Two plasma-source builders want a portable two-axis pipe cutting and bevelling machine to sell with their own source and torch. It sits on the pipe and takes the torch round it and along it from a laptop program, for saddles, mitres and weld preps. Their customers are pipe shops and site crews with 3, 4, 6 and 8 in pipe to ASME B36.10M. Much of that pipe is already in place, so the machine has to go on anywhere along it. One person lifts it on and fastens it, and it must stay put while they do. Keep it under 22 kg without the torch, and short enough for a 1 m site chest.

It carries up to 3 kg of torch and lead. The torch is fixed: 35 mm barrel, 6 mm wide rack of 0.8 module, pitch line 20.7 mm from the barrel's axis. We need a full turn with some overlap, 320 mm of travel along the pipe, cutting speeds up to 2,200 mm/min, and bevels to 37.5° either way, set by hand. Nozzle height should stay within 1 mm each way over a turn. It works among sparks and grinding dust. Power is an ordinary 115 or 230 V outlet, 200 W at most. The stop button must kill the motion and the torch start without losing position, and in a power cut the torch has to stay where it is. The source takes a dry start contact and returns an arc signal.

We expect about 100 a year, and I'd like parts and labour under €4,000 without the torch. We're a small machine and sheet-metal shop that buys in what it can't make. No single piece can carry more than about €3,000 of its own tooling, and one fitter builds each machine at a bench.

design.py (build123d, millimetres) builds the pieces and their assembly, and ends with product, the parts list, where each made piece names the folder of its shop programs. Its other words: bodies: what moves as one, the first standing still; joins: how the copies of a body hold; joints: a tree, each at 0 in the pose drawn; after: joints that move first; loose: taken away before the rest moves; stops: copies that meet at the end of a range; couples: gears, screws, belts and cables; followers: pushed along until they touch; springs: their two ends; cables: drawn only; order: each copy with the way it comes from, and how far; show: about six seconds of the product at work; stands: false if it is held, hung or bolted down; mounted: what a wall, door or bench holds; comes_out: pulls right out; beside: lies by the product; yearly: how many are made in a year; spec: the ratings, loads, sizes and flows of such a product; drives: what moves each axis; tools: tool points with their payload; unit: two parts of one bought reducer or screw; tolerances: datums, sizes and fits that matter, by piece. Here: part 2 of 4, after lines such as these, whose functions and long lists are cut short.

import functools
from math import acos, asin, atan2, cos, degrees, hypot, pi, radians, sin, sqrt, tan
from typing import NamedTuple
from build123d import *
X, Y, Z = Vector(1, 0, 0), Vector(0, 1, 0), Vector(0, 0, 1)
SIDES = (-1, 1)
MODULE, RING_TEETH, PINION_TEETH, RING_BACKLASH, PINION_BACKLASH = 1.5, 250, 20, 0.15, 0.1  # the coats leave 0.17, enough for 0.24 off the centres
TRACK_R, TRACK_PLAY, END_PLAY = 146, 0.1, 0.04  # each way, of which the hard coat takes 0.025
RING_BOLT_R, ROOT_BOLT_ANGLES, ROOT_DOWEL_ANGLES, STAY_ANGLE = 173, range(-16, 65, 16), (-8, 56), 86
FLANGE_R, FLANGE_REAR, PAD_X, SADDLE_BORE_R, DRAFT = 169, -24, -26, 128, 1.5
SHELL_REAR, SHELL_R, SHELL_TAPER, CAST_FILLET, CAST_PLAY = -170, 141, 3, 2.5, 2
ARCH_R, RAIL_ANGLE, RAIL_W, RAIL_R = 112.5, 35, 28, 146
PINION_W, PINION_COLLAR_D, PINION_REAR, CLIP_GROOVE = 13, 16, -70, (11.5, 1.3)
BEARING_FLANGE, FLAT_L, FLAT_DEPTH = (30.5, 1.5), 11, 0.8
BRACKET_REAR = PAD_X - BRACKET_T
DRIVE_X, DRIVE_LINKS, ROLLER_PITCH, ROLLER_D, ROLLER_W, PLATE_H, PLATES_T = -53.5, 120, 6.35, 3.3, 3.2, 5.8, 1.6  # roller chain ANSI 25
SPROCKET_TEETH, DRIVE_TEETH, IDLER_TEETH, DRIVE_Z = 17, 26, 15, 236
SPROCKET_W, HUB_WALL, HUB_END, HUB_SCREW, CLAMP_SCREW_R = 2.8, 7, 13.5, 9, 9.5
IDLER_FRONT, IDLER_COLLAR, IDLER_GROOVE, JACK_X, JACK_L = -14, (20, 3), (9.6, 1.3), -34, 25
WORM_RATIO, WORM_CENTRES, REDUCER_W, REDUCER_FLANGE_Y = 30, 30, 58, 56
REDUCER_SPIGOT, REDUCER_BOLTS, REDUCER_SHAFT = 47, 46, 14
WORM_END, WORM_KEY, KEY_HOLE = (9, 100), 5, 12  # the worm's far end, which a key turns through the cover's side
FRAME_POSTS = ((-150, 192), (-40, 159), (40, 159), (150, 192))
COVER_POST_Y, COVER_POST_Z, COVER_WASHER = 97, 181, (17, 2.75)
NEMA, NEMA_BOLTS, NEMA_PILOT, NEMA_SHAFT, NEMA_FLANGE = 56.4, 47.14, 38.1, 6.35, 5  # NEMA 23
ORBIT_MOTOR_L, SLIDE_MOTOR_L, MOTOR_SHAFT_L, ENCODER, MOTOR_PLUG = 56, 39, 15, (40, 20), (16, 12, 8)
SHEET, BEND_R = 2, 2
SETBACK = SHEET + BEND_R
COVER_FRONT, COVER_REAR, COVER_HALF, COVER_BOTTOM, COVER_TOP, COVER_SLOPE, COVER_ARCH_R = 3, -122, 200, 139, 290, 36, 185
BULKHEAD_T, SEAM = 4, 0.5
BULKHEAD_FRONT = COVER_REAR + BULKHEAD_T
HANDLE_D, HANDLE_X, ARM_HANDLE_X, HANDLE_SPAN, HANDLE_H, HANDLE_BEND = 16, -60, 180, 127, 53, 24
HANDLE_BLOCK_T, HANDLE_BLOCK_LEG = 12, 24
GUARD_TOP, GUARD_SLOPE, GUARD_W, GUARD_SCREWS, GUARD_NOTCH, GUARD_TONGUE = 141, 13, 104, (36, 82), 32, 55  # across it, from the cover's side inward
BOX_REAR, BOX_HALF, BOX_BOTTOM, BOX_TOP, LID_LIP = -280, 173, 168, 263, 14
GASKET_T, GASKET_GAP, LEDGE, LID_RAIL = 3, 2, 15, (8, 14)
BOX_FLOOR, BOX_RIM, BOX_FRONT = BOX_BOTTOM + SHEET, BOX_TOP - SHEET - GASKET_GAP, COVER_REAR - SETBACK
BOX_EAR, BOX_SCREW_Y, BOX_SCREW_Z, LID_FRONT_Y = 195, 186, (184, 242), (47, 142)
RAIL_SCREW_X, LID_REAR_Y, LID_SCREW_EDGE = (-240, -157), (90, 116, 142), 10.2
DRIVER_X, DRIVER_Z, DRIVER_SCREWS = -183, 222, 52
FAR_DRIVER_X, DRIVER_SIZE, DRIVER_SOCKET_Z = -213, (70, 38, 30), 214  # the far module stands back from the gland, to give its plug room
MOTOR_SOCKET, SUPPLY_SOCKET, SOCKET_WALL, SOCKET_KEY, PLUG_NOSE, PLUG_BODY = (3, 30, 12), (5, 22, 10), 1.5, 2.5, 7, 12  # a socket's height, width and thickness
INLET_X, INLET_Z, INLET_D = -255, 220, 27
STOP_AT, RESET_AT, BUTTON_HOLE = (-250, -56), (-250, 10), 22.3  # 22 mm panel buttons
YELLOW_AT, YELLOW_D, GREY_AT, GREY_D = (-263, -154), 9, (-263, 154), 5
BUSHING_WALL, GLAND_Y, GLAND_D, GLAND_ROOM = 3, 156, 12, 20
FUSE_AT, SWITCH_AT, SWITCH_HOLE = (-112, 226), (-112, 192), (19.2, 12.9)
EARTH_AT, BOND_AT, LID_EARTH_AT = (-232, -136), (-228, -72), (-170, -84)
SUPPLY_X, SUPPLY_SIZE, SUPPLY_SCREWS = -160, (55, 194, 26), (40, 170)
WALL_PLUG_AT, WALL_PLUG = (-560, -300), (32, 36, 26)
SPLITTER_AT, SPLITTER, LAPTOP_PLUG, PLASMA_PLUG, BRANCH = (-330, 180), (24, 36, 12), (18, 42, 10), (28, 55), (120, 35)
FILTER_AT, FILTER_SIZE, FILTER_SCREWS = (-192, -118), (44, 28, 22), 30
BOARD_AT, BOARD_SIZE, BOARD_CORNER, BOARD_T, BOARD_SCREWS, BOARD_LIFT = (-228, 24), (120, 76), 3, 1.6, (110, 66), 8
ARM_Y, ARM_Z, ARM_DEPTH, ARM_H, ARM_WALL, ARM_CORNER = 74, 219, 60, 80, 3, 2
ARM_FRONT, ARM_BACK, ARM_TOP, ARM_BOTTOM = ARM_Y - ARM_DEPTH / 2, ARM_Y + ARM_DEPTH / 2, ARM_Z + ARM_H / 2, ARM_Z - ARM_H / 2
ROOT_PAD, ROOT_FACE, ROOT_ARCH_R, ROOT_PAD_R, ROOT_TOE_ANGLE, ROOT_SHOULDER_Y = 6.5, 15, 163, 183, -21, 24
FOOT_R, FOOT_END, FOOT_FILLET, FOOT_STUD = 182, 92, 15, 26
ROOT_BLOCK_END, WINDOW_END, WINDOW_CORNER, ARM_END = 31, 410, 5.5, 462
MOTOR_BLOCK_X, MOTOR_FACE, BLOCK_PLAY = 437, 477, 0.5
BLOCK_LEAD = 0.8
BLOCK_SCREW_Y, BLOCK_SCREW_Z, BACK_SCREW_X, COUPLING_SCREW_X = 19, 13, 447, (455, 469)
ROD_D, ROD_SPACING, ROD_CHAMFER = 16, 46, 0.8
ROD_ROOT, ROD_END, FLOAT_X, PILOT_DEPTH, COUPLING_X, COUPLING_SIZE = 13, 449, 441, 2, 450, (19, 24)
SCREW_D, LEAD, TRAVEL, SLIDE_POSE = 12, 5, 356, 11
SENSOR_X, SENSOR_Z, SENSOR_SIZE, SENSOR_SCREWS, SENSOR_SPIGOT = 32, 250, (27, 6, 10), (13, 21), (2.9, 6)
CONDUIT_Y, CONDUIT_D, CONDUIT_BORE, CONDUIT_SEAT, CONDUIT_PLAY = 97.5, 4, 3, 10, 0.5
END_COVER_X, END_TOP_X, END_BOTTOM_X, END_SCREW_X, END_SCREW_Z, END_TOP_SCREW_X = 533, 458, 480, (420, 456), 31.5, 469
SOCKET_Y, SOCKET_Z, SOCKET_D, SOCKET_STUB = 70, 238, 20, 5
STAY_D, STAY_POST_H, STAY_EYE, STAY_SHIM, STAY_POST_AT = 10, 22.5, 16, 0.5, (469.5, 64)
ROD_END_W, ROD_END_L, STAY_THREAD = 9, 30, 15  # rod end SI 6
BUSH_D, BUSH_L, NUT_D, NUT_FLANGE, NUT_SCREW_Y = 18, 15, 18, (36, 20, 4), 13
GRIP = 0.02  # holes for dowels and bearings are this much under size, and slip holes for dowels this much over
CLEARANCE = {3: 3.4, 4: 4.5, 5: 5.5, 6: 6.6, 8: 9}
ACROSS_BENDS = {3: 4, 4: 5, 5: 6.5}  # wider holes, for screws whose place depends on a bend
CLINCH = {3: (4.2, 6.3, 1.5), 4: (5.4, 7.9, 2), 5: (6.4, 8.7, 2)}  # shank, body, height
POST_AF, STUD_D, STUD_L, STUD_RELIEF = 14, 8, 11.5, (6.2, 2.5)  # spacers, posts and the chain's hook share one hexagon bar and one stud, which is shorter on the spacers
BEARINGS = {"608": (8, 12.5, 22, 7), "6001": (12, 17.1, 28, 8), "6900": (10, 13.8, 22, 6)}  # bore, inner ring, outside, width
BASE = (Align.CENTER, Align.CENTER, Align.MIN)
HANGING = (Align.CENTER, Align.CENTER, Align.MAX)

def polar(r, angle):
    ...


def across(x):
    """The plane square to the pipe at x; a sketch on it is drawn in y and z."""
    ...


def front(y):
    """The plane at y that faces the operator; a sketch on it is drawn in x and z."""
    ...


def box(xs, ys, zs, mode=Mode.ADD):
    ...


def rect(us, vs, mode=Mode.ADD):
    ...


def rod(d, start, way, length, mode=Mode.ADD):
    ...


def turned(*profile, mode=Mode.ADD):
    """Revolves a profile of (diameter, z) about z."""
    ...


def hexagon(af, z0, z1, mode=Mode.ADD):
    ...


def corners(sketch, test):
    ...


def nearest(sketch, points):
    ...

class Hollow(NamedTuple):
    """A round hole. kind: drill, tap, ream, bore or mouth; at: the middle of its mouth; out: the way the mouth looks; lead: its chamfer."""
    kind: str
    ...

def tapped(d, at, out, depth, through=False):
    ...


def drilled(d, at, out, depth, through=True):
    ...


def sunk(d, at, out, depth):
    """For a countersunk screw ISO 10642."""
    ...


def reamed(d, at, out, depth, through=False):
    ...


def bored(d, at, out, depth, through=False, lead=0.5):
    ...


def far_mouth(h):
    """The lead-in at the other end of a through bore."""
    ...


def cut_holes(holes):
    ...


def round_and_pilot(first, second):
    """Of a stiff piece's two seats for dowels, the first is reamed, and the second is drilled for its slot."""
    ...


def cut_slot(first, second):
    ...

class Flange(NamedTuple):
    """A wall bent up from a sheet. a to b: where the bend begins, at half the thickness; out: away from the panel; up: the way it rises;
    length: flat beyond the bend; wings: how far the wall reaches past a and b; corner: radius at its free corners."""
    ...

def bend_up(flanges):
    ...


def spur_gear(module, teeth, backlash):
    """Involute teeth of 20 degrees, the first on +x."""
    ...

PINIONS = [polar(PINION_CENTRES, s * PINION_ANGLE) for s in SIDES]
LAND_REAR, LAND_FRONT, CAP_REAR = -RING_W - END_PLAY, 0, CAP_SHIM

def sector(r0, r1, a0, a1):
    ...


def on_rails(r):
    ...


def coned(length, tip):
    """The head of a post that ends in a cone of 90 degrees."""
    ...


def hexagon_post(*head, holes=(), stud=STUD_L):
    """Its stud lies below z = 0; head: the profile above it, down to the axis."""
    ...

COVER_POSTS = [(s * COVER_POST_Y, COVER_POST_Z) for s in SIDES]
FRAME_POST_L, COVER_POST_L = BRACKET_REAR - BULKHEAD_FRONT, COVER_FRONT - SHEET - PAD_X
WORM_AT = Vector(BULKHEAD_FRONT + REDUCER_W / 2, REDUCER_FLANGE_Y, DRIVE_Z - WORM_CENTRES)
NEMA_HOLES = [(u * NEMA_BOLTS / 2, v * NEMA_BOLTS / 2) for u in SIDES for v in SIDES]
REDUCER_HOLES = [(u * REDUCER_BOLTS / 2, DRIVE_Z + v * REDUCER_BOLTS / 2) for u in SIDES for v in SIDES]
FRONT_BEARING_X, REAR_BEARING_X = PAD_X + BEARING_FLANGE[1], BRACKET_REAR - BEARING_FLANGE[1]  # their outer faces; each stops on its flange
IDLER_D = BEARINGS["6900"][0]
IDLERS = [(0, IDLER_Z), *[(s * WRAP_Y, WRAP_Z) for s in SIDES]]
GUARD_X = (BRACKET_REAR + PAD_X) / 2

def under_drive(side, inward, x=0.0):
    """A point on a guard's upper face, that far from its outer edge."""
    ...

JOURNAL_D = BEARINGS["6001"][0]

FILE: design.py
PINION_PROFILE = [(0, PINION_REAR), (JOURNAL_D - 1.2, PINION_REAR), (JOURNAL_D, PINION_REAR + 0.6), (JOURNAL_D, REAR_BEARING_X - CLIP_GROOVE[1]), (CLIP_GROOVE[0], REAR_BEARING_X - CLIP_GROOVE[1]),
                  (CLIP_GROOVE[0], REAR_BEARING_X), (JOURNAL_D, REAR_BEARING_X), (JOURNAL_D, FRONT_BEARING_X), (PINION_COLLAR_D, FRONT_BEARING_X), (PINION_COLLAR_D, -PINION_W),
                  (MODULE * (PINION_TEETH + 2), -PINION_W), (MODULE * (PINION_TEETH + 2), 0), (0, 0)]


def make_pinion():
    """Teeth cut on the shaft"""
    with BuildPart() as pinion:
        turned(*PINION_PROFILE[:-3], (0, -PINION_W))
        extrude(spur_gear(MODULE, PINION_TEETH, PINION_BACKLASH), PINION_W, dir=-Z)
        box((-JOURNAL_D, FLAT_DEPTH - JOURNAL_D / 2), (-JOURNAL_D, JOURNAL_D), (PINION_REAR, PINION_REAR + FLAT_L), Mode.SUBTRACT)
    return pinion.part


def make_flanged_ring():
    """The outer ring of a pinion's bearing; its flange is at z = 0."""
    with BuildPart() as ring:
        add(outer_ring("6001"))
        add(tube(BEARING_FLANGE[0], BEARINGS["6001"][2] - 1, BEARING_FLANGE[1]))
    return ring.part


IDLER_REAR, IDLER_SHOULDER = (DRIVE_X + s * BEARINGS["6900"][3] / 2 for s in SIDES)
IDLER_END, IDLER_THREAD = IDLER_REAR - IDLER_GROOVE[1] - 1.2, 13
IDLER_PROFILE = [(0, IDLER_END), (IDLER_D - 1, IDLER_END), (IDLER_D - 0.02, IDLER_END + 0.5), (IDLER_D - 0.02, IDLER_REAR - IDLER_GROOVE[1]), (IDLER_GROOVE[0], IDLER_REAR - IDLER_GROOVE[1]),
                 (IDLER_GROOVE[0], IDLER_REAR), (IDLER_D - 0.02, IDLER_REAR), (IDLER_D - 0.02, IDLER_SHOULDER), (13, IDLER_SHOULDER), (13, BRACKET_REAR - IDLER_COLLAR[1]),
                 (IDLER_COLLAR[0], BRACKET_REAR - IDLER_COLLAR[1]), (IDLER_COLLAR[0], BRACKET_REAR), (IDLER_D, BRACKET_REAR), (IDLER_D, PAD_X - 4), (8, PAD_X - 3.5),
                 (8, IDLER_FRONT - 0.9), (6.2, IDLER_FRONT), (0, IDLER_FRONT)]
IDLER_HOLES = [tapped(4, (IDLER_D / 2, 0, JACK_X), X, IDLER_D, True)]


def make_idler_stud():
    """A jack screw in its cross hole draws the lower one up its slot; the upper two are pushed down by their screws' tips"""
    with BuildPart() as stud:
        turned(*IDLER_PROFILE)
        cut_holes(IDLER_HOLES)
    return stud.part


FRAME_POST_HOLES, COVER_POST_HOLES = [tapped(6, Z * FRAME_POST_L, Z, 11)], [tapped(5, Z * COVER_POST_L, Z, 13)]


def make_frame_post():
    return hexagon_post((2 * POST_AF, FRAME_POST_L), (0, FRAME_POST_L), holes=FRAME_POST_HOLES)


def make_cover_post():
    return hexagon_post((2 * POST_AF, COVER_POST_L), (0, COVER_POST_L), holes=COVER_POST_HOLES)


def make_cover_washer():
    with BuildPart() as washer:
        turned((0, 0), (COVER_WASHER[0], 0), (COVER_WASHER[0], 1), (COVER_WASHER[0] - 4, COVER_WASHER[1]), (0, COVER_WASHER[1]))
        cut_holes([sunk(5, Z * COVER_WASHER[1], Z, 2 * COVER_WASHER[1])])
    return washer.part


def pitch_r(teeth):
    return teeth * ROLLER_PITCH / (2 * pi)


def drive_loop(beyond):
    """The loop at that distance outside the rollers' centres. The upper idlers wrap it round 141 degrees, or 10 teeth, of the drive sprocket, and the lower one lifts its return.
    Their slots take up 24 mm, or 3 % of wear, and each run between two sprockets is set by an idler of its own."""
    near, far = [(Vector(p), pitch_r(SPROCKET_TEETH) + beyond) for p in PINIONS]
    lower, upper_near, upper_far = [(Vector(p), beyond - pitch_r(IDLER_TEETH)) for p in IDLERS]
    wheels = [far, upper_far, (Vector(0, DRIVE_Z), pitch_r(DRIVE_TEETH) + beyond), upper_near, near, lower]
    spans = []
    for (a, ra), (b, rb) in zip(wheels, wheels[1:] + wheels[:1]):
        normal = (b - a).normalized().rotate(Axis.Z, -degrees(acos((ra - rb) / (b - a).length)))
        spans.append((a + normal * ra, b + normal * rb))
    with BuildSketch() as loop:
        with BuildLine():
            for (start, end), (onward, _) in zip(spans, spans[1:] + spans[:1]):
                Line(start, end)
                TangentArc(end, onward, tangent=end - start)
        make_face()
    return loop.sketch


def rollers():
    """Their centres, in y and z; one lies on top of the drive sprocket, and one on top of the lower idler."""
    path = drive_loop(0).wire()
    first = path.param_at_point((0, DRIVE_Z + pitch_r(DRIVE_TEETH), 0))
    return [path @ ((first + k / DRIVE_LINKS) % 1) for k in range(DRIVE_LINKS)]


ROLLERS = rollers()


def make_drive_chain():
    with BuildPart() as chain:
        for s in SIDES:
            with BuildSketch(across(DRIVE_X + s * ROLLER_W / 2)):
                add(drive_loop(PLATE_H / 2))
                add(drive_loop(-PLATE_H / 2), mode=Mode.SUBTRACT)
            extrude(amount=s * PLATES_T)
        with BuildSketch(across(DRIVE_X)):
            with Locations(*ROLLERS):
                Circle(ROLLER_D / 2)
        extrude(amount=ROLLER_W / 2, both=True)
    return chain.part


def toothed_plate(teeth, phase=0.0):
    """ANSI 25; z = 0 is the middle of the chain, and a roller's seat lies at the angle phase."""
    r, seat = pitch_r(teeth), ROLLER_D / 2 + 0.02
    with BuildPart() as plate:
        with BuildSketch():
            Circle(r + ROLLER_PITCH / 4)
            with PolarLocations(r, teeth, phase):
                Circle(seat, mode=Mode.SUBTRACT)
                Polygon((-1, -1.3), (2, -2.8), (2, 2.8), (-1, 1.3), align=None, mode=Mode.SUBTRACT)
        extrude(amount=SPROCKET_W / 2, both=True)
    return plate.part


def sprocket(teeth, bore, phase=0.0, clamp=False):
    """The hub points up."""
    hub, relief = bore / 2 + HUB_WALL, ROLLER_W / 2 + PLATES_T
    with BuildPart() as wheel:
        add(toothed_plate(teeth, phase))
        rod(2 * hub, (0, 0, 0), Z, HUB_END)
        rod(bore, Z * HUB_END, -Z, HUB_END + SPROCKET_W, Mode.SUBTRACT)
        if clamp:
            box((0, hub), (-0.5, 0.5), (relief, HUB_END), Mode.SUBTRACT)
            box((0, hub), (-hub, hub), (relief, relief + 1), Mode.SUBTRACT)
            rod(4, (CLAMP_SCREW_R, 0, HUB_SCREW), -Y, hub, Mode.SUBTRACT)
            rod(CLEARANCE[4], (CLAMP_SCREW_R, 0, HUB_SCREW), Y, hub, Mode.SUBTRACT)
            box((CLAMP_SCREW_R - 3.7, hub), (4, hub), (relief, HUB_END), Mode.SUBTRACT)
        else:
            rod(6, Z * HUB_SCREW, X, hub, Mode.SUBTRACT)
    return wheel.part


def make_idler_sprocket():
    """It is one with its bearing's outer ring."""
    _, shoulder, outside, width = BEARINGS["6900"]
    with BuildPart() as idler:
        add(toothed_plate(IDLER_TEETH))
        Cylinder(outside / 2, width)
        Cylinder(shoulder / 2 + 0.3, width, mode=Mode.SUBTRACT)
    return idler.part


def make_reducer():
    with BuildPart() as housing:
        with BuildSketch(across(BULKHEAD_FRONT)):
            with Locations((0, DRIVE_Z - 7)):
                RectangleRounded(76, 92, 14)
        extrude(amount=REDUCER_W)
        rod(REDUCER_SPIGOT, (BULKHEAD_FRONT, 0, DRIVE_Z), -X, 2.5)
        rod(40, WORM_AT, -Y, 20)
        with BuildSketch(Plane(WORM_AT, x_dir=X, z_dir=-Y)):
            RectangleRounded(NEMA, NEMA, 4)
        extrude(amount=10)
        rod(46, (WORM_AT.X - 10, 0, DRIVE_Z), X, 20, Mode.SUBTRACT)
        rod(REDUCER_SHAFT + 0.1, (WORM_AT.X - 22, 0, DRIVE_Z), X, REDUCER_W, Mode.SUBTRACT)
        rod(16.2, WORM_AT, -Y, REDUCER_FLANGE_Y + 28, Mode.SUBTRACT)
        rod(WORM_END[0] + 0.2, WORM_AT, -Y, WORM_END[1], Mode.SUBTRACT)
        rod(NEMA_PILOT + 0.05, WORM_AT, -Y, 2, Mode.SUBTRACT)
        for y, z in REDUCER_HOLES:
            rod(6, (BULKHEAD_FRONT, y, z), X, 11, Mode.SUBTRACT)
        for u, v in NEMA_HOLES:
            rod(4, WORM_AT + Vector(u, 0, v), -Y, 10, Mode.SUBTRACT)
    return housing.part


def flatted(d, z0, z1, depth, mode=Mode.ADD):
    """A round with a flat on +x."""
    with BuildSketch(Plane.XY.offset(z0)) as section:
        Circle(d / 2)
        rect((d / 2 - depth, d), (-d, d), Mode.SUBTRACT)
    extrude(section.sketch, z1 - z0, mode=mode)


def make_worm_wheel():
    with BuildPart() as wheel:
        rod(43, Z * (WORM_AT.X - 9), Z, 18)
        rod(REDUCER_SHAFT, Z * (WORM_AT.X - 21), Z, DRIVE_X + 4 - WORM_AT.X + 21)
        flatted(REDUCER_SHAFT, DRIVE_X + 4, DRIVE_X + HUB_END, FLAT_DEPTH)
    return wheel.part


def make_worm():
    with BuildPart() as worm:
        rod(16, Z * 3, Z, REDUCER_FLANGE_Y + 24)
        rod(WORM_END[0], Z * 20, Z, WORM_END[1] - 20)
        hexagon(WORM_KEY, WORM_END[1] - 6, WORM_END[1], Mode.SUBTRACT)
        flatted(NEMA_SHAFT, 3, MOTOR_SHAFT_L + 1, 0.5, Mode.SUBTRACT)
    return worm.part


def stator(length):
    """The motor's face is z = 0, and its shaft points up."""
    with BuildPart() as motor:
        with BuildSketch():
            RectangleRounded(NEMA, NEMA, 4)
            with Locations(*NEMA_HOLES):
                Circle(2.4, mode=Mode.SUBTRACT)
        extrude(amount=-NEMA_FLANGE)
        with BuildSketch():
            Rectangle(NEMA, NEMA)
            with Locations(*[(u * 1.1, v * 1.1) for u, v in NEMA_HOLES]):
                RectangleRounded(14, 14, 4, mode=Mode.SUBTRACT)
        extrude(amount=-length)
        rod(NEMA_PILOT, (0, 0, 0), Z, 1.6)
        rod(36.4, Z * -8, -Z, length - 16, Mode.SUBTRACT)
        rod(NEMA_SHAFT + 0.05, Z * 2, -Z, length, Mode.SUBTRACT)
    return motor.part


def make_orbit_stator():
    with BuildPart() as motor:
        add(stator(ORBIT_MOTOR_L))
        rod(ENCODER[0], Z * -ORBIT_MOTOR_L, -Z, ENCODER[1])
    return motor.part


def make_slide_stator():
    """The leads plug into a socket low on its back, from above."""
    wide, high, deep = MOTOR_PLUG
    with BuildPart() as motor:
        add(stator(SLIDE_MOTOR_L))
        box((-wide / 2, wide / 2), (NEMA / 2 - high, NEMA / 2), (-SLIDE_MOTOR_L - deep, -SLIDE_MOTOR_L))
    return motor.part


def rotor(length):
    with BuildPart() as shaft:
        rod(36, Z * -8.2, -Z, length - 16.4)
        rod(NEMA_SHAFT, Z * 2.5, -Z, length)
        flatted(NEMA_SHAFT, 2.5, MOTOR_SHAFT_L, 0.5)
    return shaft.part


# ---------------------------------------------------------------- cover and handle

HANDLE_BLOCK_Z = COVER_TOP - SHEET - HANDLE_BLOCK_T / 2
HANDLE_FEET = [(HANDLE_X, s * HANDLE_SPAN / 2) for s in SIDES]
HANDLE_HOLES = [tapped(6, (0, y, 0), -Z, 14) for _, y in HANDLE_FEET]
ARM_HANDLE_HOLES = [Hollow("tap", Vector(0, y, 0), -Z, 5, 14, lead=0.3) for _, y in HANDLE_FEET]


def cover_outline(inset, arch):
    slope = COVER_SLOPE - inset * (1 - tan(pi / 8))
    half = [(COVER_HALF - inset, COVER_BOTTOM), (COVER_HALF - inset, COVER_TOP - inset - slope), (COVER_HALF - inset - slope, COVER_TOP - inset)]
    with BuildSketch() as outline:
        Polygon(*half, *[(-y, z) for y, z in half[::-1]], align=None)
        fillet(corners(outline, lambda y, z: z > COVER_BOTTOM + 1), max(SETBACK - inset, BEND_R))
        Circle(arch, mode=Mode.SUBTRACT)
    return outline.sketch


def cover_flanges():
    setback = SETBACK * tan(pi / 8)
    out = []
    for s in SIDES:
        a, b = (Vector(x, s * (COVER_HALF - COVER_SLOPE - setback), COVER_TOP - SHEET / 2) for x in (COVER_REAR, COVER_FRONT - SHEET))
        slope = Flange(a, b, Y * s, -Z, COVER_SLOPE * sqrt(2) - 2 * setback, 45)
        shift = slope.root + slope.way * slope.length
        out += [slope, Flange(a + shift, b + shift, slope.way, slope.inward, COVER_TOP - COVER_SLOPE - COVER_BOTTOM - setback, 45, corner=(6, 0))]
    return out


COVER_FLANGES = cover_flanges()
COVER_PANEL = Face(Wire.make_polygon([COVER_FLANGES[0].a, COVER_FLANGES[0].b, COVER_FLANGES[2].b, COVER_FLANGES[2].a]))
COVER_HOLES = [*[drilled(CLEARANCE[6], (*p, COVER_TOP), Z, SHEET) for p in HANDLE_FEET],
               drilled(KEY_HOLE, (WORM_AT.X, -COVER_HALF, WORM_AT.Z), -Y, SHEET)]


def bent_sheet(panel, flanges, holes, windows=()):
    with BuildPart() as sheet:
        extrude(panel, SHEET / 2, both=True)
        bend_up(flanges)
        cut_holes(holes)
        for window in windows:
            extrude(window, SHEET, both=True, mode=Mode.SUBTRACT)
    return sheet.part


def make_cover_shell():
    return bent_sheet(COVER_PANEL, COVER_FLANGES, COVER_HOLES)


def make_cover_front():
    with BuildPart() as plate:
        with BuildSketch(across(COVER_FRONT - SHEET)):
            add(cover_outline(0, COVER_ARCH_R))
            with Locations(*COVER_POSTS):
                Circle(ACROSS_BENDS[5] / 2, mode=Mode.SUBTRACT)
        extrude(amount=SHEET)
    return plate.part


BOX_SCREWS = [(s * BOX_SCREW_Y, z) for s in SIDES for z in BOX_SCREW_Z]
BULKHEAD_HOLES = [*[drilled(CLINCH[5][0], (COVER_REAR, *p), -X, BULKHEAD_T) for p in BOX_SCREWS], *[sunk(5, (COVER_REAR, y, HANDLE_BLOCK_Z - 1), -X, BULKHEAD_T) for _, y in HANDLE_FEET]]


def make_bulkhead():
    """Closes the cover's rear, and carries the reducer and the control box"""
    with BuildPart() as plate:
        with BuildSketch(across(COVER_REAR)):
            add(cover_outline(SHEET + SEAM, SHELL_R + CAST_PLAY))
            edge = [tuple(under_drive(s, u) + Z * SEAM)[1:] for s, u in ((-1, 0), (-1, GUARD_W + 10), (1, GUARD_W + 10), (1, 0))]
            Polygon(*edge, align=None)
            for s in SIDES:  # the guards come up to its lower edge
                Polygon(*[(s * y, z) for y, z in (edge[3], edge[2], (COVER_HALF, edge[2][1]), (COVER_HALF, edge[3][1]))][::s], align=None, mode=Mode.SUBTRACT)
            Circle(SHELL_R + CAST_PLAY, mode=Mode.SUBTRACT)
            with Locations(*on_rails(RAIL_R + CAST_PLAY - RAIL_W / 2)):
                RectangleRounded(RAIL_W + 4 * CAST_PLAY, RAIL_W, CAST_FILLET, mode=Mode.SUBTRACT)
            with Locations(*FRAME_POSTS, *REDUCER_HOLES):
                Circle(CLEARANCE[6] / 2, mode=Mode.SUBTRACT)
            with Locations((0, DRIVE_Z)):
                Circle(REDUCER_SPIGOT / 2 + 0.15, mode=Mode.SUBTRACT)
            with Locations((GLAND_Y, DRIVER_SOCKET_Z)):
                Circle(GLAND_ROOM / 2, mode=Mode.SUBTRACT)
        extrude(amount=BULKHEAD_T)
        cut_holes(BULKHEAD_HOLES)
    return plate.part


def guard_outline():
    """On the machine's x, and inward from the cover's side; the notch takes the saddle's wing, and the tongue covers the pinion's nip."""
    front_edge = COVER_FRONT - SHEET - 1
    with BuildSketch() as outline:
        rect((COVER_REAR, PAD_X - 1), (0, GUARD_W))
        rect((COVER_REAR, front_edge), (0, GUARD_NOTCH))
        rect((LAND_REAR + 1, front_edge), (0, GUARD_TONGUE))
        fillet(outline.vertices(), 2)
        with Locations(*[(GUARD_X, u) for u in GUARD_SCREWS]):
            Circle(CLEARANCE[4] / 2, mode=Mode.SUBTRACT)
    return outline.sketch


def make_drive_guard():
    """Closes the cover from below; the same plate serves both sides"""
    with BuildPart() as guard:
        extrude(guard_outline(), SHEET / 2, both=True)
    return guard.part


def bent_handle(holes):
    """Its feet stand on z = 0."""
    half = HANDLE_SPAN / 2
    with BuildPart() as handle:
        with BuildLine(Plane.YZ):
            FilletPolyline((-half, 0), (-half, HANDLE_H), (half, HANDLE_H), (half, 0), radius=HANDLE_BEND)
        with BuildSketch(Plane((0, -half, 0))):
            Circle(HANDLE_D / 2)
        sweep()
        cut_holes(holes)
    return handle.part


def make_handle():
    return bent_handle(HANDLE_HOLES)


def make_arm_handle():
    """Takes the machine's nose when it is lifted"""
    return bent_handle(ARM_HANDLE_HOLES)


HANDLE_BLOCK_HOLES = [*[drilled(CLEARANCE[6], (*p, COVER_TOP - SHEET), Z, HANDLE_BLOCK_T) for p in HANDLE_FEET],
                      *[tapped(5, (BULKHEAD_FRONT, y, HANDLE_BLOCK_Z - 1), -X, 14) for _, y in HANDLE_FEET]]


def make_handle_block():
    """Leads the handle's load into the bulkhead"""
    half, leg = HANDLE_SPAN / 2, HANDLE_BLOCK_LEG / 2
    with BuildPart() as block:
        with BuildSketch(Plane.XY.offset(HANDLE_BLOCK_Z)) as outline:
            rect((BULKHEAD_FRONT, HANDLE_X + leg), (-half - leg, half + leg))
            rect((BULKHEAD_FRONT + 2 * leg, HANDLE_X + leg), (leg - half, half - leg), Mode.SUBTRACT)
            fillet(corners(outline, lambda x, y: x > BULKHEAD_FRONT + 1), 9)
        extrude(amount=HANDLE_BLOCK_T / 2, both=True)
        cut_holes(HANDLE_BLOCK_HOLES)
    return block.part


# ---------------------------------------------------------------- control box

DRIVERS = list(zip((DRIVER_X, FAR_DRIVER_X), SIDES))
DRIVER_HOLES = [(x + u * DRIVER_SCREWS / 2, s) for x, s in DRIVERS for u in SIDES]
SUPPLY_HOLES = [(u * SUPPLY_SCREWS[0] / 2, v * SUPPLY_SCREWS[1] / 2) for u in SIDES for v in SIDES]
BOARD_HOLES = [(u * BOARD_SCREWS[0] / 2, v * BOARD_SCREWS[1] / 2) for u in SIDES for v in SIDES]
BOARD_POSTS = [(BOARD_AT[0] - v, BOARD_AT[1] + u) for u, v in BOARD_HOLES]
FILTER_HOLES = [(FILTER_AT[0] + u * FILTER_SCREWS / 2, FILTER_AT[1]) for u in SIDES]
BOARD_TOP = BOX_BOTTOM + BOARD_LIFT + BOARD_T
RAIL_SCREW_Z = BOX_RIM - LID_RAIL[1] / 2
LID_SCREWS = [(x, s * y) for x, row in ((BOX_REAR + LID_SCREW_EDGE, LID_REAR_Y), (BOX_FRONT - LID_SCREW_EDGE, LID_FRONT_Y)) for s in SIDES for y in row]


def box_flanges():
    rear, fore, half, low = BOX_REAR + SETBACK, BOX_FRONT - SETBACK, BOX_HALF - SETBACK, BOX_BOTTOM + SHEET / 2
    wall, top, wing = BOX_BOTTOM + SETBACK, BOX_RIM - SETBACK, BEND_R - SEAM
    ears = [Flange(*[Vector(BOX_FRONT, s * (BOX_HALF - SHEET / 2), z) for z in (wall + 3, top - 2)], X, Y * s, BOX_EAR - BOX_HALF - BEND_R, corner=(4, 4)) for s in SIDES]
    ledges = [Flange(*[Vector(x, s * (half + wing), top) for s in SIDES], Z, way, LEDGE - SETBACK) for x, way in ((BOX_REAR + SHEET / 2, X), (BOX_FRONT - SHEET / 2, -X))]
    ends = [Flange(*[Vector(x, s * half, low) for s in SIDES], way, Z, top - wall, wings=(wing, wing)) for x, way in ((rear, -X), (fore, X))]
    sides = [Flange(Vector(rear, s * half, low), Vector(fore, s * half, low), Y * s, Z, BOX_RIM - wall, wings=(SETBACK, SETBACK)) for s in SIDES]
    return [*ears, *ledges, *ends, *sides]


BOX_FLANGES = box_flanges()
BOX_PANEL = Face(Wire.make_polygon([BOX_FLANGES[-2].a, BOX_FLANGES[-2].b, BOX_FLANGES[-1].b, BOX_FLANGES[-1].a]))
BOX_WINDOWS = [Plane((BOX_REAR + SHEET / 2, *SWITCH_AT), x_dir=Y, z_dir=X) * Face.make_rect(*SWITCH_HOLE)]
BOX_HOLES = [
    *[drilled(ACROSS_BENDS[5], (COVER_REAR, *p), X, SHEET) for p in BOX_SCREWS],
    *[drilled(ACROSS_BENDS[4], (x, s * BOX_HALF, RAIL_SCREW_Z), Y * s, SHEET) for x in RAIL_SCREW_X for s in SIDES],
    *[drilled(CLEARANCE[4], (x, s * BOX_HALF, DRIVER_Z), Y * s, SHEET) for x, s in DRIVER_HOLES],
    *[drilled(CLINCH[3][0], (*p, BOX_RIM), Z, SHEET) for p in LID_SCREWS],
    drilled(GLAND_D + 0.3, (BOX_FRONT, GLAND_Y, DRIVER_SOCKET_Z), X, SHEET),
    drilled(INLET_D + 0.3, (INLET_X, -BOX_HALF, INLET_Z), -Y, SHEET),
    drilled(12.3, (BOX_REAR, *FUSE_AT), -X, SHEET),
    *[drilled(d + 2 * BUSHING_WALL, (*p, BOX_FLOOR), Z, SHEET) for p, d in ((YELLOW_AT, YELLOW_D), (GREY_AT, GREY_D))],
    *[drilled(4, (*p, BOX_FLOOR), Z, SHEET) for p in (EARTH_AT, BOND_AT)],
    *[drilled(CLINCH[3][0], (*p, BOX_FLOOR), Z, SHEET) for p in BOARD_POSTS],
    *[drilled(CLEARANCE[3], (*p, BOX_FLOOR), Z, SHEET) for p in [*FILTER_HOLES, *[(SUPPLY_X + u, v) for u, v in SUPPLY_HOLES]]]]


def make_control_box():
    """A tray with four walls. Its corners are TIG welded shut and dressed; the beads aren't drawn"""
    return bent_sheet(BOX_PANEL, BOX_FLANGES, BOX_HOLES, BOX_WINDOWS)


LID_RAIL_X = (BOX_REAR + LEDGE + SEAM, BOX_FRONT - LEDGE - SEAM)
LID_RAIL_Y = BOX_HALF - SHEET - LID_RAIL[0] / 2
LID_RAIL_HOLES = [tapped(4, (x, LID_RAIL[0] / 2, 0), Y, LID_RAIL[0], True) for x in RAIL_SCREW_X]


def make_lid_rail():
    """Carries the gasket along a side wall, from ledge to ledge"""
    with BuildPart() as rail:
        box(LID_RAIL_X, *[(-size / 2, size / 2) for size in LID_RAIL])
        cut_holes(LID_RAIL_HOLES)
    return rail.part


def gasket_outline():
    with BuildSketch() as outline:
        rect((BOX_REAR + SEAM, BOX_FRONT - SEAM), (SEAM - BOX_HALF, BOX_HALF - SEAM))
        rect((BOX_REAR + LEDGE, BOX_FRONT - LEDGE), (LID_RAIL[0] / 2 - LID_RAIL_Y, LID_RAIL_Y - LID_RAIL[0] / 2), Mode.SUBTRACT)
        fillet(outline.vertices(), 2)
        with Locations(*LID_SCREWS):
            Circle(ACROSS_BENDS[3] / 2, mode=Mode.SUBTRACT)
    return outline.sketch


def make_lid_gasket():
    """Closed-cell EPDM, drawn at its free thickness; the lid squeezes it by a third"""
    with BuildPart() as gasket:
        extrude(gasket_outline(), GASKET_T)
    return gasket.part


LID_REAR, LID_MIDDLE = BOX_REAR - SEAM, BOX_TOP - SHEET / 2
LID_FLANGES = [Flange(*[Vector(LID_REAR, s * BOX_HALF, LID_MIDDLE) for s in SIDES], -X, -Z, LID_LIP - SETBACK, corner=(2, 2))]
LID_PANEL = Face(Wire.make_polygon([LID_FLANGES[0].a, LID_FLANGES[0].b, (BOX_FRONT, BOX_HALF, LID_MIDDLE), (BOX_FRONT, -BOX_HALF, LID_MIDDLE)]))
LID_HOLES = [
    drilled(4, (*LID_EARTH_AT, BOX_TOP), Z, SHEET),
    *[drilled(ACROSS_BENDS[3], (*p, BOX_TOP), Z, SHEET) for p in LID_SCREWS],
    *[drilled(BUTTON_HOLE, (*p, BOX_TOP), Z, SHEET) for p in (STOP_AT, RESET_AT)]]


def make_lid():
    return bent_sheet(LID_PANEL, LID_FLANGES, LID_HOLES)


# Where the leads plug into the board, on its own x and y
BOARD_PLUGS = {"supply": (43, -14), "stop": (-51, 12), "reset": (-51, -7), "slide module": (-28, -30), "orbit module": (26, -30), "remote": (54, 9)}


def make_interface_board():
    """Stop relays, soft start, torch relay and serial line"""
    with BuildPart() as board:
        with BuildSketch():
            RectangleRounded(*BOARD_SIZE, BOARD_CORNER)
            with Locations(*BOARD_HOLES):
                Circle(1.6, mode=Mode.SUBTRACT)
        extrude(amount=BOARD_T)
    return board.part


MOTOR_MOUTH = Plane((DRIVER_SIZE[0] / 2 + MOTOR_SOCKET[0], 0, BOX_HALF - SHEET - GLAND_Y), x_dir=Y, z_dir=X)
SUPPLY_MOUTH = Plane((DRIVER_SIZE[0] / 2 - 8, 0, DRIVER_SIZE[2] + SUPPLY_SOCKET[0]), x_dir=Y, z_dir=Z)


def plug_nose(wide, thick):
    """One corner is cut off as a key."""
    with BuildSketch() as nose:
        Rectangle(wide - 2 * SOCKET_WALL, thick - 2 * SOCKET_WALL)
        chamfer(corners(nose, lambda u, v: u > 0 and v > 0), SOCKET_KEY)
    return nose.sketch


def make_motion_module():
    """Its base is z = 0; the motor's socket looks to +x, and the supply's socket up."""
    with BuildPart() as module:
        Box(*DRIVER_SIZE, align=BASE)
        with Locations((0, 0, DRIVER_SIZE[2])), GridLocations(7, 0, 6, 1):
            Box(4, DRIVER_SIZE[1], 8, align=HANGING, mode=Mode.SUBTRACT)
        for mouth, (high, wide, thick) in ((MOTOR_MOUTH, MOTOR_SOCKET), (SUPPLY_MOUTH, SUPPLY_SOCKET)):
            with Locations(mouth):
                Box(wide, thick, high, align=HANGING)
            extrude(mouth * plug_nose(wide, thick), PLUG_NOSE + 0.5, dir=-mouth.z_dir, mode=Mode.SUBTRACT)
        for u in SIDES:
            rod(4, (u * DRIVER_SCREWS / 2, 0, 0), Z, 9, Mode.SUBTRACT)
    return module.part


def module_plug(wide, thick):
    with BuildPart() as plug:
        extrude(plug_nose(wide + 2 * GRIP, thick + 2 * GRIP), PLUG_NOSE, dir=-Z)
        chamfer(plug.edges().group_by(Axis.Z)[0], 0.5)
        Box(wide, thick, PLUG_BODY, align=BASE)
    return plug.part


def make_power_supply():
    with BuildPart() as supply:
        Box(*SUPPLY_SIZE, align=BASE)
        for s in SIDES:  # terminal steps
            box((-SUPPLY_SIZE[0] / 2 + 3, SUPPLY_SIZE[0] / 2 - 3), (s * SUPPLY_SIZE[1] / 2, s * (SUPPLY_SIZE[1] / 2 - 8)), (18, SUPPLY_SIZE[2]), Mode.SUBTRACT)
        for p in SUPPLY_HOLES:
            rod(3, (*p, 0), Z, 6, Mode.SUBTRACT)
    return supply.part


def make_mains_filter():
    with BuildPart() as can:
        Box(*FILTER_SIZE, align=BASE)
        fillet(can.edges().filter_by(Axis.Z), 4)
        for u in SIDES:
            rod(3, (u * FILTER_SCREWS / 2, 0, 0), Z, 6, Mode.SUBTRACT)
    return can.part


def revolved(*profile):
    with BuildPart() as piece:
        turned(*profile)
    return piece.part


def make_stop_button():
    """The panel's face is z = 0."""
    return revolved((0, -40), (20, -40), (20, -14), (22, -14), (22, 1), (28, 1), (28, 7), (24, 9), (18, 9), (18, 14), (0, 14))


def make_stop_cap():
    with BuildPart() as cap:
        turned((0, 14), (29, 14), (39, 36), (39, 40), (24, 42), (0, 42.5))
        fillet([e for e in cap.edges().filter_by(GeomType.CIRCLE) if e.radius > 14], 2)
    return cap.part


def make_reset_button():
    return revolved((0, -34), (20, -34), (20, -14), (22, -14), (22, 5), (30, 5), (30, 19), (28, 21), (23, 21), (23, 12), (0, 12))


def make_mains_inlet():
    return revolved((0, -20), (22, -20), (22, -12), (INLET_D, -12), (INLET_D, 0), (38, 0), (38, 4), (30, 4), (30, 12), (0, 12))

def make_mains_plug():
    with BuildPart() as plug:
        turned((0, 12), (30, 12), (30, 4), (36, 4), (36, 18), (33, 21), (25, 21), (24, 34), (18, 37), (17, 46), (12, 48), (9, 62), (0, 62))
        with Locations((0, 0, 6)), PolarLocations(18.6, 14):
            Cylinder(1.5, 16, align=BASE, mode=Mode.SUBTRACT)
    return plug.part


def make_wall_plug():
    """It lies on z = 0, and its cord leaves toward +x"""
    with BuildPart() as plug:
        with BuildSketch(across(0)):
            with Locations((0, WALL_PLUG[2] / 2)):
                RectangleRounded(*WALL_PLUG[1:], 6)
        extrude(amount=-WALL_PLUG[0])
        rod(11, Z * (WALL_PLUG[2] / 2), X, 16)
        for s in SIDES:
            rod(4.8, (-WALL_PLUG[0], s * 9.5, WALL_PLUG[2] / 2), -X, 19)
    return plug.part


def moulded_block(size):
    """It lies on z = 0, from y = 0 on"""
    with BuildPart() as block:
        Box(*size, align=(Align.CENTER, Align.MIN, Align.MIN))
        fillet(block.edges().filter_by(Axis.Y), 3)
    return block.part


def make_laptop_plug():
    with BuildPart() as plug:
        add(moulded_block(LAPTOP_PLUG))
        with Locations((0, LAPTOP_PLUG[1] + 6, LAPTOP_PLUG[2] / 2)):
            Box(12, 12, 4.5)  # USB type A
    return plug.part


def make_plasma_plug():
    """Its cable enters at z = 0"""
    d, length = PLASMA_PLUG
    return revolved((0, 0), (10, 0), (d - 6, 16), (d - 6, length - 16), (d, length - 16), (d, length), (d - 4, length), (d - 4, length - 8), (0, length - 8))


def make_gland():
    """Its shoulder is z = 0."""
    with BuildPart() as gland:
        turned((0, -8), (GLAND_D, -8), (GLAND_D, 5.5), (16.8, 5.5), (16.8, 16), (GLAND_D, 22), (0, 22))
        hexagon(15, 0, 3.5)
        rod(6.5, Z * -8, Z, 30, Mode.SUBTRACT)
    return gland.part


def make_fuse_holder():
    return revolved((0, -28), (10, -28), (10, -10), (12, -10), (12, 0), (15, 0), (15, 3), (12, 3), (12, 9), (0, 9))


def make_mains_switch():
    with BuildPart() as switch:
        Box(19, 12.7, 17, align=HANGING)
        Box(21, 15, 2, align=BASE)
        box((-10.2, 10.2), (-3, 3), (-SHEET - 2, -SHEET))
        with BuildSketch(Plane.XZ):
            Polygon((-8, 2), (8, 2), (8, 5), (0, 3), (-8, 3), align=None)
        extrude(amount=5, both=True)
    return switch.part


def bushing(cable, hole, wall):
    """Grips the cable and snaps into a wall whose face is z = 0."""
    return revolved((cable, 3), (hole + 3, 3), (hole + 3, 0), (hole, 0), (hole, -wall), (hole + 1, -wall), (hole - 1, -wall - 3), (cable, -wall - 3))


def make_earth_lug():
    with BuildPart() as lug:
        with BuildSketch():
            Circle(4.5)
            rect((-12, 0), (-2.5, 2.5))
            Circle(2.15, mode=Mode.SUBTRACT)
        extrude(amount=1)
    return lug.part


# ---------------------------------------------------------------- arm

RODS = [(ARM_Y, ARM_Z + s * ROD_SPACING / 2) for s in SIDES]
BLOCK_SIZE = (ARM_DEPTH - 2 * ARM_WALL - BLOCK_PLAY, ARM_H - 2 * ARM_WALL - BLOCK_PLAY)
ROOT_SCREWS = [(ARM_Y + u * BLOCK_SCREW_Y, ARM_Z + v * BLOCK_SCREW_Z) for u in SIDES for v in SIDES]
FRAME_SCREWS = [*[(Vector((ROOT_FACE + ROOT_BLOCK_END) / 2, ARM_Y + u * BLOCK_SCREW_Y, ARM_Z + v * ARM_H / 2), Z * v) for v in SIDES for u in SIDES],
                *[(Vector(BACK_SCREW_X, ARM_BACK, ARM_Z + v * BLOCK_SCREW_Z), Y) for v in SIDES]]
END_SCREWS = [(x, ARM_Z + v * END_SCREW_Z) for x in END_SCREW_X for v in SIDES]
BACK_SCREWS = [(END_TOP_SCREW_X, ARM_Z + v * BLOCK_SCREW_Z) for v in SIDES]
INSIDE = ARM_WALL + BLOCK_PLAY / 2  # from the frame's outside to a block in it
ROOT_DOWELS = [reamed(5 + GRIP, (0, *polar(RING_BOLT_R, a)), -X, 9) for a in ROOT_DOWEL_ANGLES]
ROOT_BRACKET_HOLES = [
    *[drilled(CLEARANCE[6], (ROOT_FACE, *polar(RING_BOLT_R, a)), X, ROOT_FACE) for a in ROOT_BOLT_ANGLES],
    *round_and_pilot(*ROOT_DOWELS),
    *[sunk(6, (ROOT_PAD, *p), -X, ROOT_FACE - ROOT_PAD) for p in RODS],
    *[bored(ROD_D + 0.03, (ROOT_FACE, *p), X, ROOT_FACE - ROD_ROOT) for p in RODS],
    *[sunk(5, (ROOT_PAD, *p), -X, ROOT_FACE - ROOT_PAD) for p in ROOT_SCREWS],
    drilled(CLEARANCE[STUD_D], (ROOT_FACE, *polar(RING_BOLT_R, STAY_ANGLE)), X, ROOT_FACE),
    drilled(18, (ROOT_FACE, ARM_Y, ARM_Z), X, ROOT_FACE - ROOT_PAD)]


def root_outline():
    heel, instep = [(ARM_BACK, sqrt(r ** 2 - ARM_BACK ** 2)) for r in (ROOT_ARCH_R, FOOT_R)]
    with BuildSketch() as outline:
        Polygon(polar(ROOT_ARCH_R, ROOT_TOE_ANGLE), heel, (ARM_BACK, ARM_TOP), (ROOT_SHOULDER_Y, ARM_TOP), polar(RING_BOLT_R + 2, ROOT_TOE_ANGLE), align=None)
        add(sector(TRACK_R, FOOT_R, 0, FOOT_END))  # the foot doubles the ring between arm and stay, where it bends most
        Circle(ROOT_ARCH_R, mode=Mode.SUBTRACT)
        fillet(nearest(outline, [*[polar(r, a) for r in (ROOT_ARCH_R, FOOT_R) for a in (ROOT_TOE_ANGLE, FOOT_END)], (ARM_BACK, ARM_TOP), (ROOT_SHOULDER_Y, ARM_TOP)]), 3)
        fillet(nearest(outline, [instep]), FOOT_FILLET)
    return outline.sketch


def make_root_bracket():
    with BuildPart() as bracket:
        extrude(across(0) * root_outline(), ROOT_FACE, dir=X)
        with BuildSketch(across(0)):  # clears the drive cover
            Circle(2 * ARM_TOP)
            Circle(ROOT_PAD_R, mode=Mode.SUBTRACT)
        extrude(amount=ROOT_PAD, mode=Mode.SUBTRACT)
        cut_holes(ROOT_BRACKET_HOLES)
        cut_slot(*ROOT_DOWELS)
    return bracket.part


ROD_SEATS = [reamed(ROD_D + 0.03, (ROOT_FACE, *p), -X, ROOT_BLOCK_END - ROOT_FACE, True) for p in RODS]
ROOT_BLOCK_HOLES = [
    bored(BEARINGS["608"][2] - GRIP, (ROOT_FACE, ARM_Y, ARM_Z), -X, 2 * BEARINGS["608"][3]),
    drilled(17, (ROOT_FACE, ARM_Y, ARM_Z), -X, ROOT_BLOCK_END - ROOT_FACE),
    *ROD_SEATS, *map(far_mouth, ROD_SEATS),
    *[tapped(5, (ROOT_FACE, *p), -X, ROOT_BLOCK_END - ROOT_FACE, True) for p in ROOT_SCREWS],
    *[tapped(5, at - out * INSIDE, out, 10.5) for at, out in FRAME_SCREWS[:4]]]


def make_root_block():
    with BuildPart() as block:
        with BuildSketch(across(ROOT_FACE)):
            with Locations((ARM_Y, ARM_Z)):
                RectangleRounded(*BLOCK_SIZE, 1.5)
        extrude(amount=ROOT_BLOCK_END - ROOT_FACE)
        chamfer(block.edges().group_by(Axis.X)[-1], BLOCK_LEAD)
        cut_holes(ROOT_BLOCK_HOLES)
    return block.part


MOTOR_BLOCK_HOLES = [
    drilled(NUT_D + 1, (MOTOR_BLOCK_X, ARM_Y, ARM_Z), -X, FLOAT_X - MOTOR_BLOCK_X),
    *[bored(ROD_D + 0.03, (MOTOR_BLOCK_X, *p), -X, ROD_END + 1 - MOTOR_BLOCK_X) for p in RODS],
    drilled(CONDUIT_D + 0.1, (MOTOR_BLOCK_X, CONDUIT_Y, SENSOR_Z), -X, CONDUIT_SEAT, False),
    drilled(CONDUIT_BORE, (MOTOR_FACE, CONDUIT_Y, SENSOR_Z), X, MOTOR_FACE - MOTOR_BLOCK_X - CONDUIT_SEAT),
    bored(NEMA_PILOT + 0.04, (MOTOR_FACE, ARM_Y, ARM_Z), X, PILOT_DEPTH),
    bored(BEARINGS["608"][2] - GRIP, (MOTOR_FACE - PILOT_DEPTH, ARM_Y, ARM_Z), X, MOTOR_FACE - PILOT_DEPTH - FLOAT_X),
    *[tapped(4, (MOTOR_FACE, ARM_Y + u, ARM_Z + v), X, 9) for u, v in NEMA_HOLES],
    *[tapped(5, at - out * INSIDE, out, 10.5) for at, out in FRAME_SCREWS[4:]],
    *[tapped(4, (x, ARM_FRONT + INSIDE, z), -Y, 8.5) for x, z in END_SCREWS[2:]],
    *[tapped(4, (x, ARM_BACK, z), Y, 8) for x, z in BACK_SCREWS],
    *[drilled(5, (x, ARM_BACK - INSIDE * (x < ARM_END), ARM_Z), Y, ARM_DEPTH / 2 - INSIDE * (x < ARM_END)) for x in COUPLING_SCREW_X],
    tapped(4, (END_TOP_SCREW_X, ARM_Y, ARM_TOP), Z, 8),
    tapped(STUD_D, (*STAY_POST_AT, ARM_BOTTOM), -Z, STUD_L + 2)]


def make_motor_block():
    """Holds the rods' ends, the floating bearing and the motor"""
    with BuildPart() as block:
        with BuildSketch(across(MOTOR_BLOCK_X)):
            with Locations((ARM_Y, ARM_Z)):
                RectangleRounded(*BLOCK_SIZE, 1.5)
        extrude(amount=ARM_END - MOTOR_BLOCK_X)
        chamfer(block.edges().group_by(Axis.X)[0], BLOCK_LEAD)
        with BuildSketch(across(ARM_END)):
            with Locations((ARM_Y, ARM_Z)):
                RectangleRounded(ARM_DEPTH, ARM_H, ARM_CORNER)
        extrude(amount=MOTOR_FACE - ARM_END)
        cut_holes(MOTOR_BLOCK_HOLES)
    return block.part


ARM_HANDLE_SCREWS = [(ARM_HANDLE_X + s * HANDLE_SPAN / 2, ARM_Y, ARM_TOP - ARM_WALL) for s in SIDES]  # flush, as the carriage passes 2 mm below
ARM_HOLES = [*[drilled(CLEARANCE[5], at, out, ARM_WALL) for at, out in FRAME_SCREWS],
             *[sunk(5, p, -Z, ARM_WALL) for p in ARM_HANDLE_SCREWS],
             *[drilled(CLINCH[4][0], (x, ARM_FRONT, z), -Y, ARM_WALL) for x, z in END_SCREWS[:2]],
             *[drilled(CLEARANCE[4], (x, ARM_FRONT, z), -Y, ARM_WALL) for x, z in END_SCREWS[2:]],
             *[drilled(CLEARANCE[3], (SENSOR_X + u, ARM_BACK, SENSOR_Z), Y, ARM_WALL) for u in SENSOR_SCREWS],
             drilled(CLEARANCE[5], (COUPLING_SCREW_X[0], ARM_BACK, ARM_Z), Y, ARM_WALL)]  # for the set screw's key


def arm_window():
    with BuildSketch() as window:
        rect((0, WINDOW_END), (ARM_BOTTOM + ARM_WALL, ARM_TOP - ARM_WALL))
        fillet(window.vertices(), WINDOW_CORNER)
    return window.sketch


def make_arm_frame():
    with BuildPart() as frame:
        with BuildSketch(across(ROOT_FACE)):
            with Locations((ARM_Y, ARM_Z)):
                RectangleRounded(ARM_DEPTH, ARM_H, ARM_CORNER)
                Rectangle(ARM_DEPTH - 2 * ARM_WALL, ARM_H - 2 * ARM_WALL, mode=Mode.SUBTRACT)
        extrude(amount=ARM_END - ROOT_FACE)
        extrude(front(ARM_FRONT) * arm_window(), -ARM_WALL, mode=Mode.SUBTRACT)
        cut_holes(ARM_HOLES)
    return frame.part


SENSOR_END = SENSOR_X + SENSOR_SIZE[0]
CONDUIT_L = MOTOR_BLOCK_X + CONDUIT_SEAT - SENSOR_END - CONDUIT_PLAY


def make_home_switch():
    """It lies on the frame's back wall, which is y = 0, and sees the carriage's back over the last 4 mm before the root stop"""
    length, thick, high = SENSOR_SIZE
    with BuildPart() as switch:
        box((0, length), (-thick, 0), (-high / 2, high / 2))
        rod(SENSOR_SPIGOT[0], (length, CONDUIT_Y - ARM_BACK + ARM_WALL, 0), X, SENSOR_SPIGOT[1])
        for u in SENSOR_SCREWS:
            rod(3, X * u, -Y, thick, Mode.SUBTRACT)
    return switch.part


def make_conduit():
    """Leads the home switch's wire behind the carriage, out of the sparks"""
    return tube(CONDUIT_D, CONDUIT_BORE, CONDUIT_L)


ROD_L = ROD_END - ROD_ROOT
GUIDE_ROD_HOLES = [tapped(6, (0, 0, 0), -Z, 15)]


def make_guide_rod():
    with BuildPart() as guide:
        Cylinder(ROD_D / 2, ROD_L, align=BASE)
        chamfer(guide.edges().filter_by(GeomType.CIRCLE), ROD_CHAMFER)
        cut_holes(GUIDE_ROD_HOLES)
    return guide.part


SCREW_START, SCREW_SHOULDER = ROOT_FACE - 8, ROOT_FACE + 2 * BEARINGS["608"][3]
COUPLING_MID = COUPLING_X + COUPLING_SIZE[1] / 2


def make_lead_screw():
    with BuildPart() as groove:
        with BuildSketch(Plane.XZ):
            Polygon((4.6, -0.8), (6.3, -1.3), (6.3, 1.3), (4.6, 0.8), align=None)
        sweep(path=Wire([Edge.make_helix(LEAD, LEAD, SCREW_D / 2)]), is_frenet=True)
    with BuildPart() as screw:
        turned((0, SCREW_START), (7, SCREW_START), (8, SCREW_START + 0.5), (8, SCREW_SHOULDER), (SCREW_D, SCREW_SHOULDER), (SCREW_D, FLOAT_X - 0.5), (8, FLOAT_X - 0.5), (8, COUPLING_X + 1), (0, COUPLING_X + 1))
        flatted(8, COUPLING_X + 1, COUPLING_MID - 1, 0.5)
        with Locations(*[(0, 0, z) for z in range(ROOT_BLOCK_END + 3, MOTOR_BLOCK_X - 2, LEAD)]):
            add(groove.part, mode=Mode.SUBTRACT)
    return screw.part


def make_coupling():
    d, length = COUPLING_SIZE
    with BuildPart() as coupling:
        turned((8, 0), (d, 0), (d, length), (NEMA_SHAFT, length), (NEMA_SHAFT, length / 2 - 0.5), (8, length / 2 - 0.5))
        for k, z in enumerate((9.5, 11.2, 12.9, 14.6)):  # the beams
            box((-d, d), ((-1) ** k * -5.5, (-1) ** k * d), (z - 0.3, z + 0.3), Mode.SUBTRACT)
        for x in COUPLING_SCREW_X:
            rod(4, Z * (x - COUPLING_X), X, d, Mode.SUBTRACT)
    return coupling.part


def end_cover():
    y, tip, high = ARM_FRONT - SHEET / 2, END_COVER_X - SETBACK, ARM_H / 2 - BEND_R
    depth = ARM_DEPTH - BEND_R
    with BuildSketch(front(y)) as panel:
        rect((WINDOW_END, END_TOP_X - SHEET), (ARM_BOTTOM - SHEET, ARM_TOP + SHEET))
        fillet(corners(panel, lambda x, z: x < WINDOW_END + 1), 4)
        rect((WINDOW_END + 4, tip), (ARM_Z - high, ARM_Z + high))
    flanges = [Flange(Vector(x, y, ARM_Z + s * high), Vector(tip, y, ARM_Z + s * high), Z * s, Y, depth, wings=(0, BEND_R - SEAM), corner=(3, 0)) for x, s in ((END_TOP_X, 1), (END_BOTTOM_X, -1))]
    return panel.sketch.face(), [*flanges, Flange(Vector(tip, y, ARM_Z - high), Vector(tip, y, ARM_Z + high), X, Y, depth, wings=(SETBACK, SETBACK))]


END_PANEL, END_FLANGES = end_cover()
END_HOLES = [*[drilled(CLEARANCE[4], (x, ARM_FRONT - SHEET, z), -Y, SHEET) for x, z in END_SCREWS],
             drilled(ACROSS_BENDS[4], (END_TOP_SCREW_X, ARM_Y, ARM_TOP + SHEET), Z, SHEET),
             drilled(SOCKET_D + 0.3, (END_COVER_X, SOCKET_Y, SOCKET_Z), X, SHEET)]


def make_end_cover():
    return bent_sheet(END_PANEL, END_FLANGES, END_HOLES)


def make_end_back():
    with BuildPart() as plate:
        with BuildSketch(front(ARM_BACK)):
            with Locations(((END_TOP_X + END_COVER_X) / 2, ARM_Z)):
                RectangleRounded(END_COVER_X - END_TOP_X, ARM_H + 2 * SHEET, 3)
            with Locations(*BACK_SCREWS):
                Circle(CLEARANCE[4] / 2, mode=Mode.SUBTRACT)
        extrude(amount=-SHEET)
    return plate.part


def make_arm_socket():
    """7/8-16 circular connector with its leads potted in; the panel's face is z = 0."""
    with BuildPart() as socket:
        turned((0, -SOCKET_STUB), (SOCKET_D, -SOCKET_STUB), (SOCKET_D, 0), (19, 0), (19, 10), (22.2, 10), (22.2, 25), (0, 25))
        hexagon(25, 0, 5)
    return socket.part


def make_plug_nut():
    with BuildPart() as nut:
        turned((22.2, 16), (25, 16), (26, 17), (26, 35), (25, 36), (18, 36), (18, 26), (22.2, 26))
        with Locations((0, 0, 19)), PolarLocations(13.3, 24):
            Cylinder(0.8, 14, align=BASE, mode=Mode.SUBTRACT)
    return nut.part


PLUG_ELBOW, PLUG_DROP = 53, 60


def make_arm_plug():
    """The elbow's cable leaves toward +x."""
    with BuildPart() as plug:
        with BuildLine(Plane.XZ):
            FilletPolyline((0, 36.2), (0, PLUG_ELBOW), (34, PLUG_ELBOW), radius=13)
        with BuildSketch(Plane.XY.offset(36.2)):
            Circle(12)
        sweep()
        rod(17.8, Z * 25, Z, 11.2)
        rod(15, (34, 0, PLUG_ELBOW), X, PLUG_DROP - 34)
        for k in range(4):
            rod(23 - 1.5 * k, (36 + 6.5 * k, 0, PLUG_ELBOW), X, 4.5)
    return plug.part


def make_cable_tie():
    with BuildPart() as tie:
        add(tube(26, 24, 2.5))
        box((12.5, 16), (-2, 2), (-0.5, 3))
    return tie.part


def stay_eyes():
    """Centre and bolt direction of the rod ends, on the root bracket's foot and under the motor block: each bolt is square to its post and to the stay."""
    posts = [Vector(ROOT_FACE + STAY_EYE, *polar(RING_BOLT_R, STAY_ANGLE)), Vector(*STAY_POST_AT, ARM_BOTTOM - STAY_EYE)]
    eyes = posts
    for _ in range(8):
        way = (eyes[1] - eyes[0]).normalized()
        bolts = [way.cross(X).normalized(), way.cross(Z).normalized()]
        eyes = [p + b * (POST_AF + ROD_END_W) / 2 for p, b in zip(posts, bolts)]
    return eyes, bolts, way


STAY_EYES, STAY_BOLTS, STAY_WAY = stay_eyes()
STAY_L = round((STAY_EYES[1] - STAY_EYES[0]).length - 2 * ROD_END_L + 20)
STAY_START = (STAY_EYES[0] + STAY_EYES[1]) / 2 - STAY_WAY * (STAY_L / 2)
STAY_POST_HOLES = [tapped(6, (0, POST_AF / 2, STAY_EYE - STAY_SHIM), Y, POST_AF, True)]
STAY_HOLES = [drilled(3, (STAY_D / 2, 0, STAY_THREAD + 12), X, STAY_D)]


def make_stay_post():
    """Shims under it bring its cross hole square to the stay when it is tight."""
    return hexagon_post(*coned(STAY_POST_H, POST_AF), (0, STAY_POST_H), holes=STAY_POST_HOLES)


def make_foot_post():
    """Its long stud clamps the root bracket's foot to the ring"""
    return hexagon_post(*coned(STAY_POST_H, POST_AF), (0, STAY_POST_H), holes=STAY_POST_HOLES, stud=FOOT_STUD)


def stay_end():
    return [(0, 0), (4.6, 0), (6, 0.7), (6, STAY_THREAD), (4.6, STAY_THREAD), (4.6, STAY_THREAD + 2), (STAY_D - 1, STAY_THREAD + 2), (STAY_D, STAY_THREAD + 2.5)]


def make_stay():
    """Its thread at the ring is left-handed, so that a tommy bar in the cross hole sets the arm parallel to the pipe."""
    with BuildPart() as stay:
        turned(*stay_end(), *[(d, STAY_L - z) for d, z in stay_end()[::-1]])
        cut_holes(STAY_HOLES)
    return stay.part


def make_rod_end():
    """The eye's axis is z, and the shank points to +x."""
    with BuildPart() as eye:
        Cylinder(9, 6.75)
        Cylinder(4.5, ROD_END_W)
        rod(9, X * 7, X, ROD_END_L - 12)
        with BuildSketch(across(ROD_END_L - 6)):
            RegularPolygon(5.5, 6, major_radius=False)
        extrude(amount=6)
        Cylinder(3.02, ROD_END_W, mode=Mode.SUBTRACT)
        rod(6, X * ROD_END_L, -X, 14, Mode.SUBTRACT)
    return eye.part
